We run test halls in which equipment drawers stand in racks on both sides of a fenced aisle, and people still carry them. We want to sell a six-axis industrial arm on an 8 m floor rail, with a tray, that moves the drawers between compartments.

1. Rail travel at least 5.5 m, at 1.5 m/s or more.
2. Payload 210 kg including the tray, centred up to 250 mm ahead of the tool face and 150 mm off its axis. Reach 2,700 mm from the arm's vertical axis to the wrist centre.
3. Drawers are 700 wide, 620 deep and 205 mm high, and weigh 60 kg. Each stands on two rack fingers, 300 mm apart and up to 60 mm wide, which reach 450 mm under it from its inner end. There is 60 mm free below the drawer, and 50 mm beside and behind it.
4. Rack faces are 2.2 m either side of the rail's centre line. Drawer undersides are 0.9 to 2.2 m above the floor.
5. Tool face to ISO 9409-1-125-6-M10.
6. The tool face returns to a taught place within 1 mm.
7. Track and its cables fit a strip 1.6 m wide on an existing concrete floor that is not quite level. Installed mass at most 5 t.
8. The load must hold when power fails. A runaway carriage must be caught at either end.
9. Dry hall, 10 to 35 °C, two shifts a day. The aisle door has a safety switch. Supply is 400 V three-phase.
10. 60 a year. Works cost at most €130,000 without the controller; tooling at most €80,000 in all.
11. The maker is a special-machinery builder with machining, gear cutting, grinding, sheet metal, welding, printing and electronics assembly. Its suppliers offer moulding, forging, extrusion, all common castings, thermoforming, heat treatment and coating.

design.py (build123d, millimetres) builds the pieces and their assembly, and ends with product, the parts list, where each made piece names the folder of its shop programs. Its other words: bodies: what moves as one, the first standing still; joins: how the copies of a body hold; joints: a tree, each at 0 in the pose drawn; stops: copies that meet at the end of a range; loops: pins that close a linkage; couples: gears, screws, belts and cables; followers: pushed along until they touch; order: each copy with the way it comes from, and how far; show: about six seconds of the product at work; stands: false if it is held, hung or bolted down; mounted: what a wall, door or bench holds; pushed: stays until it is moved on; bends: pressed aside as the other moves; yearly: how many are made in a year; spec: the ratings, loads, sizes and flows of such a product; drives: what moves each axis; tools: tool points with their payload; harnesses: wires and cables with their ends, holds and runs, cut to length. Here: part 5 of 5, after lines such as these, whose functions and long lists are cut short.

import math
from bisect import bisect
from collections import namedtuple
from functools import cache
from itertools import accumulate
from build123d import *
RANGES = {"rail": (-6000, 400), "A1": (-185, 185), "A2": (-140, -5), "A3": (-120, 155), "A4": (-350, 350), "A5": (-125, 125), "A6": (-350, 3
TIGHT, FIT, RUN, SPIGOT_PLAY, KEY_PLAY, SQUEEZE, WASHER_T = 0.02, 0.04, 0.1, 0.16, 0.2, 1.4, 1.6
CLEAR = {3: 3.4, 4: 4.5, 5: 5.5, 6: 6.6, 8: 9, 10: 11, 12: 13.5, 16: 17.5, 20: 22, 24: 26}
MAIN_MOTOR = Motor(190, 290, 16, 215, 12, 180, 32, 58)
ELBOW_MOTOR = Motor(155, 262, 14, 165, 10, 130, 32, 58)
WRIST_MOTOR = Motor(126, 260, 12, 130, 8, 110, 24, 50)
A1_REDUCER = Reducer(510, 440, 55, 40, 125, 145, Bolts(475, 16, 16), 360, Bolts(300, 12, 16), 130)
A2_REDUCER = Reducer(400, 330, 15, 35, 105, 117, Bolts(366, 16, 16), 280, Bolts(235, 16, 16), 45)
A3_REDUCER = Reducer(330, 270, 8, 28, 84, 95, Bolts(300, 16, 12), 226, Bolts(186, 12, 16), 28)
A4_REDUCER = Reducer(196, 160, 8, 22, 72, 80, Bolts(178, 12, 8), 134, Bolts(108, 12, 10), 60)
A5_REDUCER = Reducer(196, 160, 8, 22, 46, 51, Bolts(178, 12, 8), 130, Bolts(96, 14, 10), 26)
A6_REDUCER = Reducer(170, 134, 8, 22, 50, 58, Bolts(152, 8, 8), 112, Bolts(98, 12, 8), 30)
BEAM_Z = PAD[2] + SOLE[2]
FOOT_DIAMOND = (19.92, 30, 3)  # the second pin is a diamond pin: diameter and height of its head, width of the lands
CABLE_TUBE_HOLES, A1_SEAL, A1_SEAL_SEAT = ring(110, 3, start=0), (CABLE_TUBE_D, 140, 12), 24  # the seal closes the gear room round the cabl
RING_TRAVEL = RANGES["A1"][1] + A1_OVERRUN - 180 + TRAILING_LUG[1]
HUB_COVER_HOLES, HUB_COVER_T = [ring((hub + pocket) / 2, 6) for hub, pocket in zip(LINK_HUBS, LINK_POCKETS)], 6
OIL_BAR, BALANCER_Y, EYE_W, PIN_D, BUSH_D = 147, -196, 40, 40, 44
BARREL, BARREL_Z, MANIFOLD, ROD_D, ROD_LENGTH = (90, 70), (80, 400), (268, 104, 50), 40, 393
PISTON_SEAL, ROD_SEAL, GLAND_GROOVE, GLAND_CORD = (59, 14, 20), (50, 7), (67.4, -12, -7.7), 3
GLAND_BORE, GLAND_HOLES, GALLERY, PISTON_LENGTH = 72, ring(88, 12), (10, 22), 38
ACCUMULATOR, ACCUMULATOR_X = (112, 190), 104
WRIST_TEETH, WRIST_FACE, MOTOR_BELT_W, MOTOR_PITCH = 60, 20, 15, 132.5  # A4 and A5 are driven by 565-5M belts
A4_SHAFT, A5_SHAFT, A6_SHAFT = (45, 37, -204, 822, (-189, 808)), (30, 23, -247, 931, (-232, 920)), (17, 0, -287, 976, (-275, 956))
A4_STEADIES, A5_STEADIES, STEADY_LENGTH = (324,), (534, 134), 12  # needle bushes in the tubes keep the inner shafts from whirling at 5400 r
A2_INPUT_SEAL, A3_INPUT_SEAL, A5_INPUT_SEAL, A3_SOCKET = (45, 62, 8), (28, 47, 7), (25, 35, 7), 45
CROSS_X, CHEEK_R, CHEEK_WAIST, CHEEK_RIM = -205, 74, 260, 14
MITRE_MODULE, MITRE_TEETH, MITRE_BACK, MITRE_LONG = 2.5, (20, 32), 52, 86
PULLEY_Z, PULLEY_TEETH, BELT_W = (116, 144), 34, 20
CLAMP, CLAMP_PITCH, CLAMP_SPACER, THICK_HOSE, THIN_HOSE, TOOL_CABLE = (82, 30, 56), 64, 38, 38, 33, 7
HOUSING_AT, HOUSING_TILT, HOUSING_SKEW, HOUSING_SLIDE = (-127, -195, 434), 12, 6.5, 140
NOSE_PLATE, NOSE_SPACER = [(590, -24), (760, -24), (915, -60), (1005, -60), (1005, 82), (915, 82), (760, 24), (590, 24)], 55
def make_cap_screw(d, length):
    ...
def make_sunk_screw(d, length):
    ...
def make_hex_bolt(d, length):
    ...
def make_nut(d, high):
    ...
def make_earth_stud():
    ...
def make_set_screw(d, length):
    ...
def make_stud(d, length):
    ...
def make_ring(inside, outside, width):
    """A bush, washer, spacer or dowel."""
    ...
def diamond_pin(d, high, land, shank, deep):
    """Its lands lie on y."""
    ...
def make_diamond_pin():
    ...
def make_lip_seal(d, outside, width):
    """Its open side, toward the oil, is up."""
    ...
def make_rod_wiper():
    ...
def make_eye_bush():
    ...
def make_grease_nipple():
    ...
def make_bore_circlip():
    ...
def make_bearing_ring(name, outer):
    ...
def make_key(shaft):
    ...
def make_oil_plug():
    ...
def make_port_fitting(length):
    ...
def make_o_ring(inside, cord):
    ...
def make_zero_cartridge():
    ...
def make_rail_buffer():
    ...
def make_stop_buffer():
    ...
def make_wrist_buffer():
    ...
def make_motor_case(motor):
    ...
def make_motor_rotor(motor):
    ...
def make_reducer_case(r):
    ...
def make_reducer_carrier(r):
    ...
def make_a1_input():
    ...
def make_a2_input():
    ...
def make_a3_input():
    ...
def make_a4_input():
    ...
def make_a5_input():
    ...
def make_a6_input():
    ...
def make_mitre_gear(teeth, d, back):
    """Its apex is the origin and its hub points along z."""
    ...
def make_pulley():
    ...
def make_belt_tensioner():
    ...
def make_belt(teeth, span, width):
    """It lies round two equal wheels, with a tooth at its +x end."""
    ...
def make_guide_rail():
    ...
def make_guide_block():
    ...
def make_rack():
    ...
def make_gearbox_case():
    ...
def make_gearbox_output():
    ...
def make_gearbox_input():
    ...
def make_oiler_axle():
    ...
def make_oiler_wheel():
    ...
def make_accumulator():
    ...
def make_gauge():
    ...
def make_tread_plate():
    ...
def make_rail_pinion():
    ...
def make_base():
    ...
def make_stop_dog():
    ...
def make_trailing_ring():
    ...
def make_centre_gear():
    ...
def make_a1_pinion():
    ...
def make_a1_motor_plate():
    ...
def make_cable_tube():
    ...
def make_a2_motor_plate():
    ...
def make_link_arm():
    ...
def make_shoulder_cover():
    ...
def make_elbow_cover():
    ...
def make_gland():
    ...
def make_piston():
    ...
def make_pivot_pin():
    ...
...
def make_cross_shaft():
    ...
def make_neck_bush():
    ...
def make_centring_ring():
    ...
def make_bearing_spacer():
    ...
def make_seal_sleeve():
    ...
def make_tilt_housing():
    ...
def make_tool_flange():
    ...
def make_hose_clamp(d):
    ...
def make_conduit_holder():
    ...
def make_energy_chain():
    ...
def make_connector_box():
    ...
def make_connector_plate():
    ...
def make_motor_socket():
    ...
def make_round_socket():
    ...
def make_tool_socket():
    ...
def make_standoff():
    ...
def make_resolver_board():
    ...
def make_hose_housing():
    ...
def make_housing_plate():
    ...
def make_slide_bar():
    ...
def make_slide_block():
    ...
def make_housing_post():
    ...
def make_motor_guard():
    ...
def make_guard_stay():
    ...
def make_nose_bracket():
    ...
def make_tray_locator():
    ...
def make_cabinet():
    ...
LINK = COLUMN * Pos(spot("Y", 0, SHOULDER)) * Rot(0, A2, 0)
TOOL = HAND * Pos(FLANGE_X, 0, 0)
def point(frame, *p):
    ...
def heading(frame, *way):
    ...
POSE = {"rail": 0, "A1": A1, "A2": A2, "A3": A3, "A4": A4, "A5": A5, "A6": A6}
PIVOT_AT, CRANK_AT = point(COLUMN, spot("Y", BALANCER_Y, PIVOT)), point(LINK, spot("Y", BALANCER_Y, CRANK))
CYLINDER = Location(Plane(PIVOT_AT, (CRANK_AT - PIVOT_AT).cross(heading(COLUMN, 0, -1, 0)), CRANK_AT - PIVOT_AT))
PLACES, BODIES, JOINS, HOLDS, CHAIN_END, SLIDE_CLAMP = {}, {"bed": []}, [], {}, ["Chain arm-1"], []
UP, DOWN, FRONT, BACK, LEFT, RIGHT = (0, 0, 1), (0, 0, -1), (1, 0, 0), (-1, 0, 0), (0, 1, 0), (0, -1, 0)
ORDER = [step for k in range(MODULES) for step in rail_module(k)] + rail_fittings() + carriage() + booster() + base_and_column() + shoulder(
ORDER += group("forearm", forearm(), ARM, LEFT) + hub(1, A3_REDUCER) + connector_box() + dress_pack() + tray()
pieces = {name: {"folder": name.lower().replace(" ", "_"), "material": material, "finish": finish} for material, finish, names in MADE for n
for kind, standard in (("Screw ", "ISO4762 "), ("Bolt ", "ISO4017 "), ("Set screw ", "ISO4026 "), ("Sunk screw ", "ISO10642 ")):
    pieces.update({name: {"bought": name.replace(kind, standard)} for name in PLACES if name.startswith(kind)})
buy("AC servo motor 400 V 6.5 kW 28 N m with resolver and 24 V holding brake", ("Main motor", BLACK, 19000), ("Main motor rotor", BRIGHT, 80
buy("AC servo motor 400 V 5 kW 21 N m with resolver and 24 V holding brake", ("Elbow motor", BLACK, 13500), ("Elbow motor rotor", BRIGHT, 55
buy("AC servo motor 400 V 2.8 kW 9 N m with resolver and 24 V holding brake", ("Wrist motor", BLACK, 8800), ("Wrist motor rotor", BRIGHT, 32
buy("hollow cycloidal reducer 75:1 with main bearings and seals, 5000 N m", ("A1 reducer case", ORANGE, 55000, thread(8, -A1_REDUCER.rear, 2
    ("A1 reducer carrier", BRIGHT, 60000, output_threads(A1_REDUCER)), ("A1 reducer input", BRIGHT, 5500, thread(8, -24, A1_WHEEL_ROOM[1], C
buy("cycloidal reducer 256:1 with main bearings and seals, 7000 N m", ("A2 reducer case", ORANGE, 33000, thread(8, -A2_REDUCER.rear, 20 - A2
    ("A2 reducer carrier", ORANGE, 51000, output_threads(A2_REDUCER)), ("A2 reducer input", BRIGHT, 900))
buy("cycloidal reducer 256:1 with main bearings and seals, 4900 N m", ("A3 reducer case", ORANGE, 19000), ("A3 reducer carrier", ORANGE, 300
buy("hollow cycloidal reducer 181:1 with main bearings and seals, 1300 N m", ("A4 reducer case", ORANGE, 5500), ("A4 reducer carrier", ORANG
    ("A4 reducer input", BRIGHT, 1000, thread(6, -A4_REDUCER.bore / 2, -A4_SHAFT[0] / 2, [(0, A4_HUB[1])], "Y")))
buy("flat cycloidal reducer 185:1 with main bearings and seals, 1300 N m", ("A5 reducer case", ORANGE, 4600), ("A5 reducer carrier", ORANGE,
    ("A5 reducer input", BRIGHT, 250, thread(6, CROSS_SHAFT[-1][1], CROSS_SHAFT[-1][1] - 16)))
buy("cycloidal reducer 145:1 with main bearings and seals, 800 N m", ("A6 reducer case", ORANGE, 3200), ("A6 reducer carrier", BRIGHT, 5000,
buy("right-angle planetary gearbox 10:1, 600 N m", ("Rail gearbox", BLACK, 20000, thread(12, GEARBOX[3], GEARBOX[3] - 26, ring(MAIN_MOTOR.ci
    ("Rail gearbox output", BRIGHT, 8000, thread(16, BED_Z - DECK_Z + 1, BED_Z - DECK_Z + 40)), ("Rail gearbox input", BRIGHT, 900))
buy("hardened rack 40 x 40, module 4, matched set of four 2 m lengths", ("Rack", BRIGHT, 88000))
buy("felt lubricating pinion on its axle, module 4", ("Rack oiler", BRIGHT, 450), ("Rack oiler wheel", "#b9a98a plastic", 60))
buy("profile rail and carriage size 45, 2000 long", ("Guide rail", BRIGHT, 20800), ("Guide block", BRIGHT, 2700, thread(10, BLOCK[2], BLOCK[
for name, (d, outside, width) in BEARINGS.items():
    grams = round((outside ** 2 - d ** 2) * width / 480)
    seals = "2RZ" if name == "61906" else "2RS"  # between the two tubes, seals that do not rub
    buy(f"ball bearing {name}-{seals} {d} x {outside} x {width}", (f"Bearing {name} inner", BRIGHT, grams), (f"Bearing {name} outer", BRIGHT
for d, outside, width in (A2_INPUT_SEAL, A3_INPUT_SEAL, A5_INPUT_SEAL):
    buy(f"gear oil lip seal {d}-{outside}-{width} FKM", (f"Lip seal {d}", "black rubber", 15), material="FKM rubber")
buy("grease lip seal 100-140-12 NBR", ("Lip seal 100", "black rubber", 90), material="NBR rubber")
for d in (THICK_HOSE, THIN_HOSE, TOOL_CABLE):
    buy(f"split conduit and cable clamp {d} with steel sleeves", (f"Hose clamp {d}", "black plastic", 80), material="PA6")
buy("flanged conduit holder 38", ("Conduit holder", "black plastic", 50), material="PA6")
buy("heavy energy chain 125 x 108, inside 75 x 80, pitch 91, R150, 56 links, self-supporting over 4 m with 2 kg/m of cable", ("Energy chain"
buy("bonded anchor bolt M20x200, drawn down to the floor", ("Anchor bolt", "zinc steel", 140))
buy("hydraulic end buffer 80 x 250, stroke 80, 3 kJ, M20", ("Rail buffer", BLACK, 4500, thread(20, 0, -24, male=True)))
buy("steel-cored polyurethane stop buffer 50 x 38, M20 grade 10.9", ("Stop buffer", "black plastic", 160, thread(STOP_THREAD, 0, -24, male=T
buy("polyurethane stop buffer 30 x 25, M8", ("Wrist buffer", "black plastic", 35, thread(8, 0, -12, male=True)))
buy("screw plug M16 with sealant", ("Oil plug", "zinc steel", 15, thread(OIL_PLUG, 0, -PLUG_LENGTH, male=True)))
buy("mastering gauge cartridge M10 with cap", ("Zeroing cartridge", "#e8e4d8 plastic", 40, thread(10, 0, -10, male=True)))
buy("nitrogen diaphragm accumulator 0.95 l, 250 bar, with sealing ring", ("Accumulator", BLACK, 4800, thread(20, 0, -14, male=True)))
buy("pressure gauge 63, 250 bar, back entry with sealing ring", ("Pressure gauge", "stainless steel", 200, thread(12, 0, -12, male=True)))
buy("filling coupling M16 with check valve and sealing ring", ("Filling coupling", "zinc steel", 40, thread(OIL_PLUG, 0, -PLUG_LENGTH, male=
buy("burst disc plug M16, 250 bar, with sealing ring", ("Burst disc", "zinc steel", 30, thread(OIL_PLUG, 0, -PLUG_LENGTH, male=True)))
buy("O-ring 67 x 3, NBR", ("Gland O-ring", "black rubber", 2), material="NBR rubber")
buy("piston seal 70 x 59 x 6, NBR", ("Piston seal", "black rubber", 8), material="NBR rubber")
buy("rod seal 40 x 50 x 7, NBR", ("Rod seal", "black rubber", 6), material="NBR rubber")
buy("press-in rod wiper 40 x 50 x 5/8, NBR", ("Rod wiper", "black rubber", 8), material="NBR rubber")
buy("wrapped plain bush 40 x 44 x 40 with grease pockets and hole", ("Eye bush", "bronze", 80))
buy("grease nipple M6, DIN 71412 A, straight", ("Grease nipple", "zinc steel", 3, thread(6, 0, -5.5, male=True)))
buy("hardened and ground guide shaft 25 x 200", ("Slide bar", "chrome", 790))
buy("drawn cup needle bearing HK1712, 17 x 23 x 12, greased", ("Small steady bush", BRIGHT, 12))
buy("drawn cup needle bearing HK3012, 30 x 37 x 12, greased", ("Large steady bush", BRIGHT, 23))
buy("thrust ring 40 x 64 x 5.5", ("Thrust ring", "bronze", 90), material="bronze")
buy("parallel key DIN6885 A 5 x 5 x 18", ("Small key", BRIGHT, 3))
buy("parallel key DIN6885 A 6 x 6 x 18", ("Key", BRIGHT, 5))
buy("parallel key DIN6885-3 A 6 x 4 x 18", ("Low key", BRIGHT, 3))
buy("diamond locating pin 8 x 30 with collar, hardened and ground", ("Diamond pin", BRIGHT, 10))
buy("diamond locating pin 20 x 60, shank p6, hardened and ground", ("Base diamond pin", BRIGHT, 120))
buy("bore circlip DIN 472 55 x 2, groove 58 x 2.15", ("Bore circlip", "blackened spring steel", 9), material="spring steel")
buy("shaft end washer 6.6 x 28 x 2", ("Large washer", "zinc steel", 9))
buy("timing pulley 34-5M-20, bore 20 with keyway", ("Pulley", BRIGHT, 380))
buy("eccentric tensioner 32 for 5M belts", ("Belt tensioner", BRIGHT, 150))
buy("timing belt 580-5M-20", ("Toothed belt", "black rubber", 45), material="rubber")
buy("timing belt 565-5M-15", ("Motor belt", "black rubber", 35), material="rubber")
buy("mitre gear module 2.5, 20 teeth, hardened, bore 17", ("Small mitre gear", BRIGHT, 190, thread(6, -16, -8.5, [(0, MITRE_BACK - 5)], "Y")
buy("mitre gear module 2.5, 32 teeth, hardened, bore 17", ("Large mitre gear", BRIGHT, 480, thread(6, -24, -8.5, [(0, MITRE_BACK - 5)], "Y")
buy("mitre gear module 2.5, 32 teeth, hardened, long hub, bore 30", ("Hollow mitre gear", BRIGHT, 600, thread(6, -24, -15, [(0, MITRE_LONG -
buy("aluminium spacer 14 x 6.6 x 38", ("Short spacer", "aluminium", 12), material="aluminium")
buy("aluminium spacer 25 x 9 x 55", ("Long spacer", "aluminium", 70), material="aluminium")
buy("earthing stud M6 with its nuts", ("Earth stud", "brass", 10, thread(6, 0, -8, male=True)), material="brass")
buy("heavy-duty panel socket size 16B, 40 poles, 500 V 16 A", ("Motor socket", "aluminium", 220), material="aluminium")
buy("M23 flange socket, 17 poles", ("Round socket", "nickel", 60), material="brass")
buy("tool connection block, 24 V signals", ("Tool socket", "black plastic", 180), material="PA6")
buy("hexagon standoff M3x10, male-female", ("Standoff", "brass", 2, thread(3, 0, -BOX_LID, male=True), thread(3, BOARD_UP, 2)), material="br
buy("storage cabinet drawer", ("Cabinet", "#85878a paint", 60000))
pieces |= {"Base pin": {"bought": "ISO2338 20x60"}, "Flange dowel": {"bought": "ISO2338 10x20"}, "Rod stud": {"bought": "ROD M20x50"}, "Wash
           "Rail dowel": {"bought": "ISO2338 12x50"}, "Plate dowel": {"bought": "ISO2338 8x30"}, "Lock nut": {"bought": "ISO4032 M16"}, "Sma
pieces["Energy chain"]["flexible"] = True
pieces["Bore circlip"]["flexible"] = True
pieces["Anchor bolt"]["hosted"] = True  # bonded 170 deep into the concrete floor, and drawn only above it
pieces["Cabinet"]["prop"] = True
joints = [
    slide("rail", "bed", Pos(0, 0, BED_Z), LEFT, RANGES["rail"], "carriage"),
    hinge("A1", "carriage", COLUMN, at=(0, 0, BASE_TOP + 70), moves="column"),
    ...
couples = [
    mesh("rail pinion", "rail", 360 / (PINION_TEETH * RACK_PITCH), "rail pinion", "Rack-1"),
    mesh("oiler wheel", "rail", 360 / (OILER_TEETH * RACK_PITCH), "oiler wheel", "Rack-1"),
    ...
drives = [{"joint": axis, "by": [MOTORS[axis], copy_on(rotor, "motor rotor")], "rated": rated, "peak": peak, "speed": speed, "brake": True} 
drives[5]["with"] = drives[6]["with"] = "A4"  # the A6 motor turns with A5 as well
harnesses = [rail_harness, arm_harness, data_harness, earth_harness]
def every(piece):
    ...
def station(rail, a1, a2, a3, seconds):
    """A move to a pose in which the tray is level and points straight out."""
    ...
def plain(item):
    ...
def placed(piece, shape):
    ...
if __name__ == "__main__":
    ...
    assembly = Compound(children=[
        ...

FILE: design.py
        *placed("Pivot pin", make_pivot_pin()),  # Pivot pin
        *placed("Crank pin", make_crank_pin()),  # Crank pin
        *placed("Coupling sleeve", make_coupling_sleeve()),  # Coupling sleeve
        *placed("A4 shaft", make_a4_shaft()),  # A4 shaft
        *placed("A5 shaft", make_a5_shaft()),  # A5 shaft

        *placed("A6 shaft", make_a6_shaft()),  # A6 shaft
        *placed("Cross shaft", make_cross_shaft()),  # Cross shaft
        *placed("Bearing cartridge", make_bearing_cartridge()),  # Bearing cartridge
        *placed("Trunnion", make_trunnion()),  # Trunnion
        *placed("Neck bush", make_neck_bush()),  # Neck bush
        *placed("Centring ring", make_centring_ring()),  # Centring ring
        *placed("Bearing spacer", make_bearing_spacer()),  # Bearing spacer
        *placed("Seal sleeve", make_seal_sleeve()),  # Seal sleeve
        *placed("Tool flange", make_tool_flange()),  # Tool flange
        *placed("Rail pinion", make_rail_pinion()),  # Rail pinion
        *placed("Centre gear", make_centre_gear()),  # Centre gear
        *placed("A1 pinion", make_a1_pinion()),  # A1 pinion
        *placed("A4 wheel", make_a4_wheel()),  # A4 wheel
        *placed("A5 wheel", make_a5_wheel()),  # A5 wheel
        *placed("Wrist pinion", make_wrist_pinion()),  # Wrist pinion
        *placed("Base", make_base()),  # Base
        *placed("Link arm", make_link_arm()),  # Link arm
        *placed("Gland", make_gland()),  # Gland
        *placed("Piston", make_piston()),  # Piston
        *placed("Shoulder cover", make_shoulder_cover()),  # Shoulder cover
        *placed("Elbow cover", make_elbow_cover()),  # Elbow cover
        *placed("Rear plate", make_rear_plate()),  # Rear plate
        *placed("Wrist input housing", make_wrist_input_housing()),  # Wrist input housing
        *placed("Wrist cover", make_wrist_cover()),  # Wrist cover
        *placed("Connector box", make_connector_box()),  # Connector box
        *placed("A1 motor plate", make_a1_motor_plate()),  # A1 motor plate
        *placed("A2 motor plate", make_a2_motor_plate()),  # A2 motor plate
        *placed("Motor spacer", make_motor_spacer()),  # Motor spacer
        *placed("Connector plate", make_connector_plate()),  # Connector plate
        *placed("Slide block", make_slide_block()),  # Slide block
        *placed("Housing post", make_housing_post()),  # Housing post
        *placed("Nose bracket", make_nose_bracket()),  # Nose bracket
        *placed("Guard stay", make_guard_stay()),  # Guard stay
        *placed("Housing plate", make_housing_plate()),  # Housing plate
        *placed("Tread plate", make_tread_plate()),  # Tread plate
        *placed("Cable tube", make_cable_tube()),  # Cable tube
        *placed("Tray locator", make_tray_locator()),  # Tray locator
        *placed("Hose housing", make_hose_housing()),  # Hose housing
        *placed("Motor guard", make_motor_guard()),  # Motor guard
        *placed("Resolver board", make_resolver_board()),  # Resolver board
        *placed("Forearm", make_forearm()),  # Forearm
        *placed("Wrist fork", make_wrist_fork()),  # Wrist fork
        *placed("Tilt housing", make_tilt_housing()),  # Tilt housing
        *placed("Stop dog", make_stop_dog()),  # Stop dog
        *placed("Trailing ring", make_trailing_ring()),  # Trailing ring
        *placed("Screw M12x40", make_cap_screw(12, 40)),  # Screw M12x40
        *placed("Screw M6x12", make_cap_screw(6, 12)),  # Screw M6x12
        *placed("Screw M10x60", make_cap_screw(10, 60)),  # Screw M10x60
        *placed("Screw M10x25", make_cap_screw(10, 25)),  # Screw M10x25
        *placed("Screw M12x50", make_cap_screw(12, 50)),  # Screw M12x50
        *placed("Screw M16x70", make_cap_screw(16, 70)),  # Screw M16x70
        *placed("Screw M8x25", make_cap_screw(8, 25)),  # Screw M8x25
        *placed("Screw M6x70", make_cap_screw(6, 70)),  # Screw M6x70
        *placed("Screw M6x65", make_cap_screw(6, 65)),  # Screw M6x65
        *placed("Screw M20x55", make_cap_screw(20, 55)),  # Screw M20x55
        *placed("Screw M8x35", make_cap_screw(8, 35)),  # Screw M8x35
        *placed("Screw M5x20", make_cap_screw(5, 20)),  # Screw M5x20
        *placed("Screw M8x20", make_cap_screw(8, 20)),  # Screw M8x20
        *placed("Screw M6x100", make_cap_screw(6, 100)),  # Screw M6x100
        *placed("Screw M16x55", make_cap_screw(16, 55)),  # Screw M16x55
        *placed("Screw M6x110", make_cap_screw(6, 110)),  # Screw M6x110
        *placed("Screw M10x30", make_cap_screw(10, 30)),  # Screw M10x30
        *placed("Screw M6x20", make_cap_screw(6, 20)),  # Screw M6x20
        *placed("Screw M8x45", make_cap_screw(8, 45)),  # Screw M8x45
        *placed("Screw M16x60", make_cap_screw(16, 60)),  # Screw M16x60
        *placed("Screw M8x40", make_cap_screw(8, 40)),  # Screw M8x40
        *placed("Screw M12x35", make_cap_screw(12, 35)),  # Screw M12x35
        *placed("Screw M20x90", make_cap_screw(20, 90)),  # Screw M20x90
        *placed("Screw M6x30", make_cap_screw(6, 30)),  # Screw M6x30
        *placed("Screw M16x110", make_cap_screw(16, 110)),  # Screw M16x110
        *placed("Screw M6x16", make_cap_screw(6, 16)),  # Screw M6x16
        *placed("Screw M10x120", make_cap_screw(10, 120)),  # Screw M10x120
        *placed("Screw M6x45", make_cap_screw(6, 45)),  # Screw M6x45
        *placed("Screw M5x30", make_cap_screw(5, 30)),  # Screw M5x30
        *placed("Screw M10x100", make_cap_screw(10, 100)),  # Screw M10x100
        *placed("Screw M8x30", make_cap_screw(8, 30)),  # Screw M8x30
        *placed("Screw M8x90", make_cap_screw(8, 90)),  # Screw M8x90
        *placed("Screw M4x10", make_cap_screw(4, 10)),  # Screw M4x10
        *placed("Screw M3x8", make_cap_screw(3, 8)),  # Screw M3x8
        *placed("Screw M8x160", make_cap_screw(8, 160)),  # Screw M8x160
        *placed("Screw M10x45", make_cap_screw(10, 45)),  # Screw M10x45
        *placed("Screw M8x80", make_cap_screw(8, 80)),  # Screw M8x80
        *placed("Screw M4x12", make_cap_screw(4, 12)),  # Screw M4x12
        *placed("Screw M6x40", make_cap_screw(6, 40)),  # Screw M6x40
        *placed("Bolt M16x40", make_hex_bolt(16, 40)),  # Bolt M16x40
        *placed("Bolt M24x60", make_hex_bolt(24, 60)),  # Bolt M24x60
        *placed("Set screw M6x8", make_set_screw(6, 8)),  # Set screw M6x8
        *placed("Sunk screw M8x25", make_sunk_screw(8, 25)),  # Sunk screw M8x25
        *placed("Main motor", make_motor_case(MAIN_MOTOR)),  # Main motor
        *placed("Main motor rotor", make_motor_rotor(MAIN_MOTOR)),  # Main motor rotor
        *placed("Elbow motor", make_motor_case(ELBOW_MOTOR)),  # Elbow motor
        *placed("Elbow motor rotor", make_motor_rotor(ELBOW_MOTOR)),  # Elbow motor rotor
        *placed("Wrist motor", make_motor_case(WRIST_MOTOR)),  # Wrist motor
        *placed("Wrist motor rotor", make_motor_rotor(WRIST_MOTOR)),  # Wrist motor rotor
        *placed("A1 reducer case", make_reducer_case(A1_REDUCER)),  # A1 reducer case
        *placed("A1 reducer carrier", make_reducer_carrier(A1_REDUCER)),  # A1 reducer carrier
        *placed("A1 reducer input", make_a1_input()),  # A1 reducer input
        *placed("A2 reducer case", make_reducer_case(A2_REDUCER)),  # A2 reducer case
        *placed("A2 reducer carrier", make_reducer_carrier(A2_REDUCER)),  # A2 reducer carrier
        *placed("A2 reducer input", make_a2_input()),  # A2 reducer input
        *placed("A3 reducer case", make_reducer_case(A3_REDUCER)),  # A3 reducer case
        *placed("A3 reducer carrier", make_reducer_carrier(A3_REDUCER)),  # A3 reducer carrier
        *placed("A3 reducer input", make_a3_input()),  # A3 reducer input
        *placed("A4 reducer case", make_reducer_case(A4_REDUCER)),  # A4 reducer case
        *placed("A4 reducer carrier", make_reducer_carrier(A4_REDUCER)),  # A4 reducer carrier
        *placed("A4 reducer input", make_a4_input()),  # A4 reducer input
        *placed("A5 reducer case", make_reducer_case(A5_REDUCER)),  # A5 reducer case
        *placed("A5 reducer carrier", make_reducer_carrier(A5_REDUCER)),  # A5 reducer carrier
        *placed("A5 reducer input", make_a5_input()),  # A5 reducer input
        *placed("A6 reducer case", make_reducer_case(A6_REDUCER)),  # A6 reducer case
        *placed("A6 reducer carrier", make_reducer_carrier(A6_REDUCER)),  # A6 reducer carrier
        *placed("A6 reducer input", make_a6_input()),  # A6 reducer input
        *placed("Rail gearbox", make_gearbox_case()),  # Rail gearbox
        *placed("Rail gearbox output", make_gearbox_output()),  # Rail gearbox output
        *placed("Rail gearbox input", make_gearbox_input()),  # Rail gearbox input
        *placed("Rack", make_rack()),  # Rack
        *placed("Rack oiler", make_oiler_axle()),  # Rack oiler
        *placed("Rack oiler wheel", make_oiler_wheel()),  # Rack oiler wheel
        *placed("Guide rail", make_guide_rail()),  # Guide rail
        *placed("Guide block", make_guide_block()),  # Guide block
        *placed("Bearing 6003 inner", make_bearing_ring("6003", False)),  # Bearing 6003 inner
        *placed("Bearing 6003 outer", make_bearing_ring("6003", True)),  # Bearing 6003 outer
        *placed("Bearing 6004 inner", make_bearing_ring("6004", False)),  # Bearing 6004 inner
        *placed("Bearing 6004 outer", make_bearing_ring("6004", True)),  # Bearing 6004 outer
        *placed("Bearing 6006 inner", make_bearing_ring("6006", False)),  # Bearing 6006 inner
        *placed("Bearing 6006 outer", make_bearing_ring("6006", True)),  # Bearing 6006 outer
        *placed("Bearing 61906 inner", make_bearing_ring("61906", False)),  # Bearing 61906 inner
        *placed("Bearing 61906 outer", make_bearing_ring("61906", True)),  # Bearing 61906 outer
        *placed("Bearing 61909 inner", make_bearing_ring("61909", False)),  # Bearing 61909 inner
        *placed("Bearing 61909 outer", make_bearing_ring("61909", True)),  # Bearing 61909 outer
        *placed("Bearing 61817 inner", make_bearing_ring("61817", False)),  # Bearing 61817 inner
        *placed("Bearing 61817 outer", make_bearing_ring("61817", True)),  # Bearing 61817 outer
        *placed("Lip seal 45", make_lip_seal(*A2_INPUT_SEAL)),  # Lip seal 45
        *placed("Lip seal 28", make_lip_seal(*A3_INPUT_SEAL)),  # Lip seal 28
        *placed("Lip seal 25", make_lip_seal(*A5_INPUT_SEAL)),  # Lip seal 25
        *placed("Lip seal 100", make_lip_seal(*A1_SEAL)),  # Lip seal 100
        *placed("Hose clamp 38", make_hose_clamp(THICK_HOSE)),  # Hose clamp 38
        *placed("Hose clamp 33", make_hose_clamp(THIN_HOSE)),  # Hose clamp 33
        *placed("Hose clamp 7", make_hose_clamp(TOOL_CABLE)),  # Hose clamp 7
        *placed("Conduit holder", make_conduit_holder()),  # Conduit holder
        *placed("Energy chain", make_energy_chain()),  # Energy chain
        *placed("Anchor bolt", make_hex_bolt(20, BEAM_Z)),  # Anchor bolt
        *placed("Rail buffer", make_rail_buffer()),  # Rail buffer
        *placed("Stop buffer", make_stop_buffer()),  # Stop buffer
        *placed("Wrist buffer", make_wrist_buffer()),  # Wrist buffer
        *placed("Oil plug", make_oil_plug()),  # Oil plug
        *placed("Zeroing cartridge", make_zero_cartridge()),  # Zeroing cartridge
        *placed("Accumulator", make_accumulator()),  # Accumulator
        *placed("Pressure gauge", make_gauge()),  # Pressure gauge
        *placed("Filling coupling", make_port_fitting(24)),  # Filling coupling
        *placed("Burst disc", make_port_fitting(9)),  # Burst disc
        *placed("Gland O-ring", make_o_ring(GLAND_GROOVE[0], GLAND_CORD)),  # Gland O-ring
        *placed("Piston seal", make_ring(PISTON_SEAL[0], BARREL[1] + SQUEEZE, PISTON_SEAL[2] - PISTON_SEAL[1])),  # Piston seal
        *placed("Rod seal", make_ring(ROD_D - SQUEEZE, *ROD_SEAL)),  # Rod seal
        *placed("Eye bush", make_eye_bush()),  # Eye bush
        *placed("Rod wiper", make_rod_wiper()),  # Rod wiper
        *placed("Grease nipple", make_grease_nipple()),  # Grease nipple
        *placed("Bore circlip", make_bore_circlip()),  # Bore circlip
        *placed("Slide bar", make_slide_bar()),  # Slide bar
        *placed("Small steady bush", make_ring(A6_SHAFT[0] + FIT, A5_SHAFT[1] - FIT, STEADY_LENGTH)),  # Small steady bush
        *placed("Large steady bush", make_ring(A5_SHAFT[0] + FIT, A4_SHAFT[1] - FIT, STEADY_LENGTH)),  # Large steady bush
        *placed("Thrust ring", make_ring(PIN_D, 64, 5.5)),  # Thrust ring
        *placed("Small key", make_key(17)),  # Small key
        *placed("Key", make_key(20)),  # Key
        *placed("Low key", make_key(30)),  # Low key
        *placed("Large washer", make_ring(CLEAR[6], 28, 2)),  # Large washer
        *placed("Pulley", make_pulley()),  # Pulley
        *placed("Belt tensioner", make_belt_tensioner()),  # Belt tensioner
        *placed("Toothed belt", make_belt(PULLEY_TEETH, -CROSS_X, BELT_W)),  # Toothed belt
        *placed("Motor belt", make_belt(WRIST_TEETH, MOTOR_PITCH, MOTOR_BELT_W)),  # Motor belt
        *placed("Small mitre gear", make_mitre_gear(MITRE_TEETH[0], 17, MITRE_BACK)),  # Small mitre gear
        *placed("Large mitre gear", make_mitre_gear(MITRE_TEETH[1], 17, MITRE_BACK)),  # Large mitre gear
        *placed("Hollow mitre gear", make_mitre_gear(MITRE_TEETH[1], 30, MITRE_LONG)),  # Hollow mitre gear
        *placed("Short spacer", make_ring(CLEAR[6], 14, CLAMP_SPACER)),  # Short spacer
        *placed("Long spacer", make_ring(CLEAR[8], 25, NOSE_SPACER)),  # Long spacer
        *placed("Earth stud", make_earth_stud()),  # Earth stud
        *placed("Motor socket", make_motor_socket()),  # Motor socket
        *placed("Round socket", make_round_socket()),  # Round socket
        *placed("Tool socket", make_tool_socket()),  # Tool socket
        *placed("Standoff", make_standoff()),  # Standoff
        *placed("Cabinet", make_cabinet()),  # Cabinet
        *placed("Base pin", make_ring(0, 20, 60)),  # Base pin
        *placed("Flange dowel", make_ring(0, 10, 20)),  # Flange dowel
        *placed("Rod stud", make_stud(20, 50)),  # Rod stud
        *placed("Washer", make_ring(6.4, 12, WASHER_T)),  # Washer
        *placed("Rail dowel", make_ring(0, 12, 50)),  # Rail dowel
        *placed("Plate dowel", make_ring(0, 8, 30)),  # Plate dowel
        *placed("Diamond pin", make_diamond_pin()),  # Diamond pin
        *placed("Base diamond pin", diamond_pin(*FOOT_DIAMOND, 20, 30)),  # Base diamond pin
        *placed("Lock nut", make_nut(16, 14.8)),  # Lock nut
        *placed("Small washer", make_ring(4.3, 9, WASHER_T / 2)),  # Small washer
    ])

product = plain({
    "name": "Six-axis industrial arm, 210 kg at 2700 mm, on an 8 m floor rail",
    "yearly": 60,
    "pieces": pieces,
    "bodies": BODIES,
    "joins": JOINS,
    "joints": joints,
    "stops": [{"joint": "rail", "at": end, "between": ["Carriage plate-1", buffer]} for end, buffer in zip(RANGES["rail"], ("Rail buffer-1", "Rail buffer-3"))]
    + [{"joint": "hose housing", "at": end, "between": [stop, "Housing post-1"]} for end, stop in ((0, "Slide block-2"), (HOUSING_SLIDE, "Slide block-1"))]
    + [{"joint": "trailing ring", "at": s * RING_TRAVEL, "between": ["Trailing ring-1", buffer]} for s, buffer in ((-1, "Stop buffer-1"), (1, "Stop buffer-2"))],
    "followers": [{"joint": "trailing ring", "between": ["Trailing ring-1", "Stop dog-1"], "pushed": True}],
    "loops": [{"between": ["balancer rod", "link arm"], "at": CRANK_AT, "axis": heading(LINK, *LEFT)}],
    "couples": couples,
    "drives": drives,
    "bends": [["Energy chain-1", name] for name in CHAIN_END],  # the chain's end is screwed to these and travels with them
    "tools": [{"on": "Tool flange-1", "at": TOOL.position, "payload_kg": 210}],
    "harnesses": harnesses,
    "order": ORDER,
    "show": [station(-600, 0, -75, 105, 1.5), station(-3200, 90, -110, 125, 2), station(-3200, 90, -70, 85, 1.2), station(-3200, 90, -110, 125, 1), {"move": dict.fromkeys(POSE, 0), "seconds": 2.5}],
    "stands": False,
    "mounted": every("Floor pad") + every("Anchor bolt"),
    "spec": {"grams": 3970000, "volts": 400, "mates": [["Tool flange-1", "PCD 125"]], "loads": [{"in": "Cylinder barrel-1", "bar": OIL_BAR}],
             "flows": [{"of": "oil", "bar": OIL_BAR, "in": point(CYLINDER, (ROD_D + GLAND_BORE) / 4, 0, BARREL_Z[1] + GALLERY[1]),
                        "out": point(CYLINDER, x, 0, BARREL_Z[1] + GALLERY[1]), "bore": 8} for x in (-ACCUMULATOR_X, ACCUMULATOR_X)]},
})
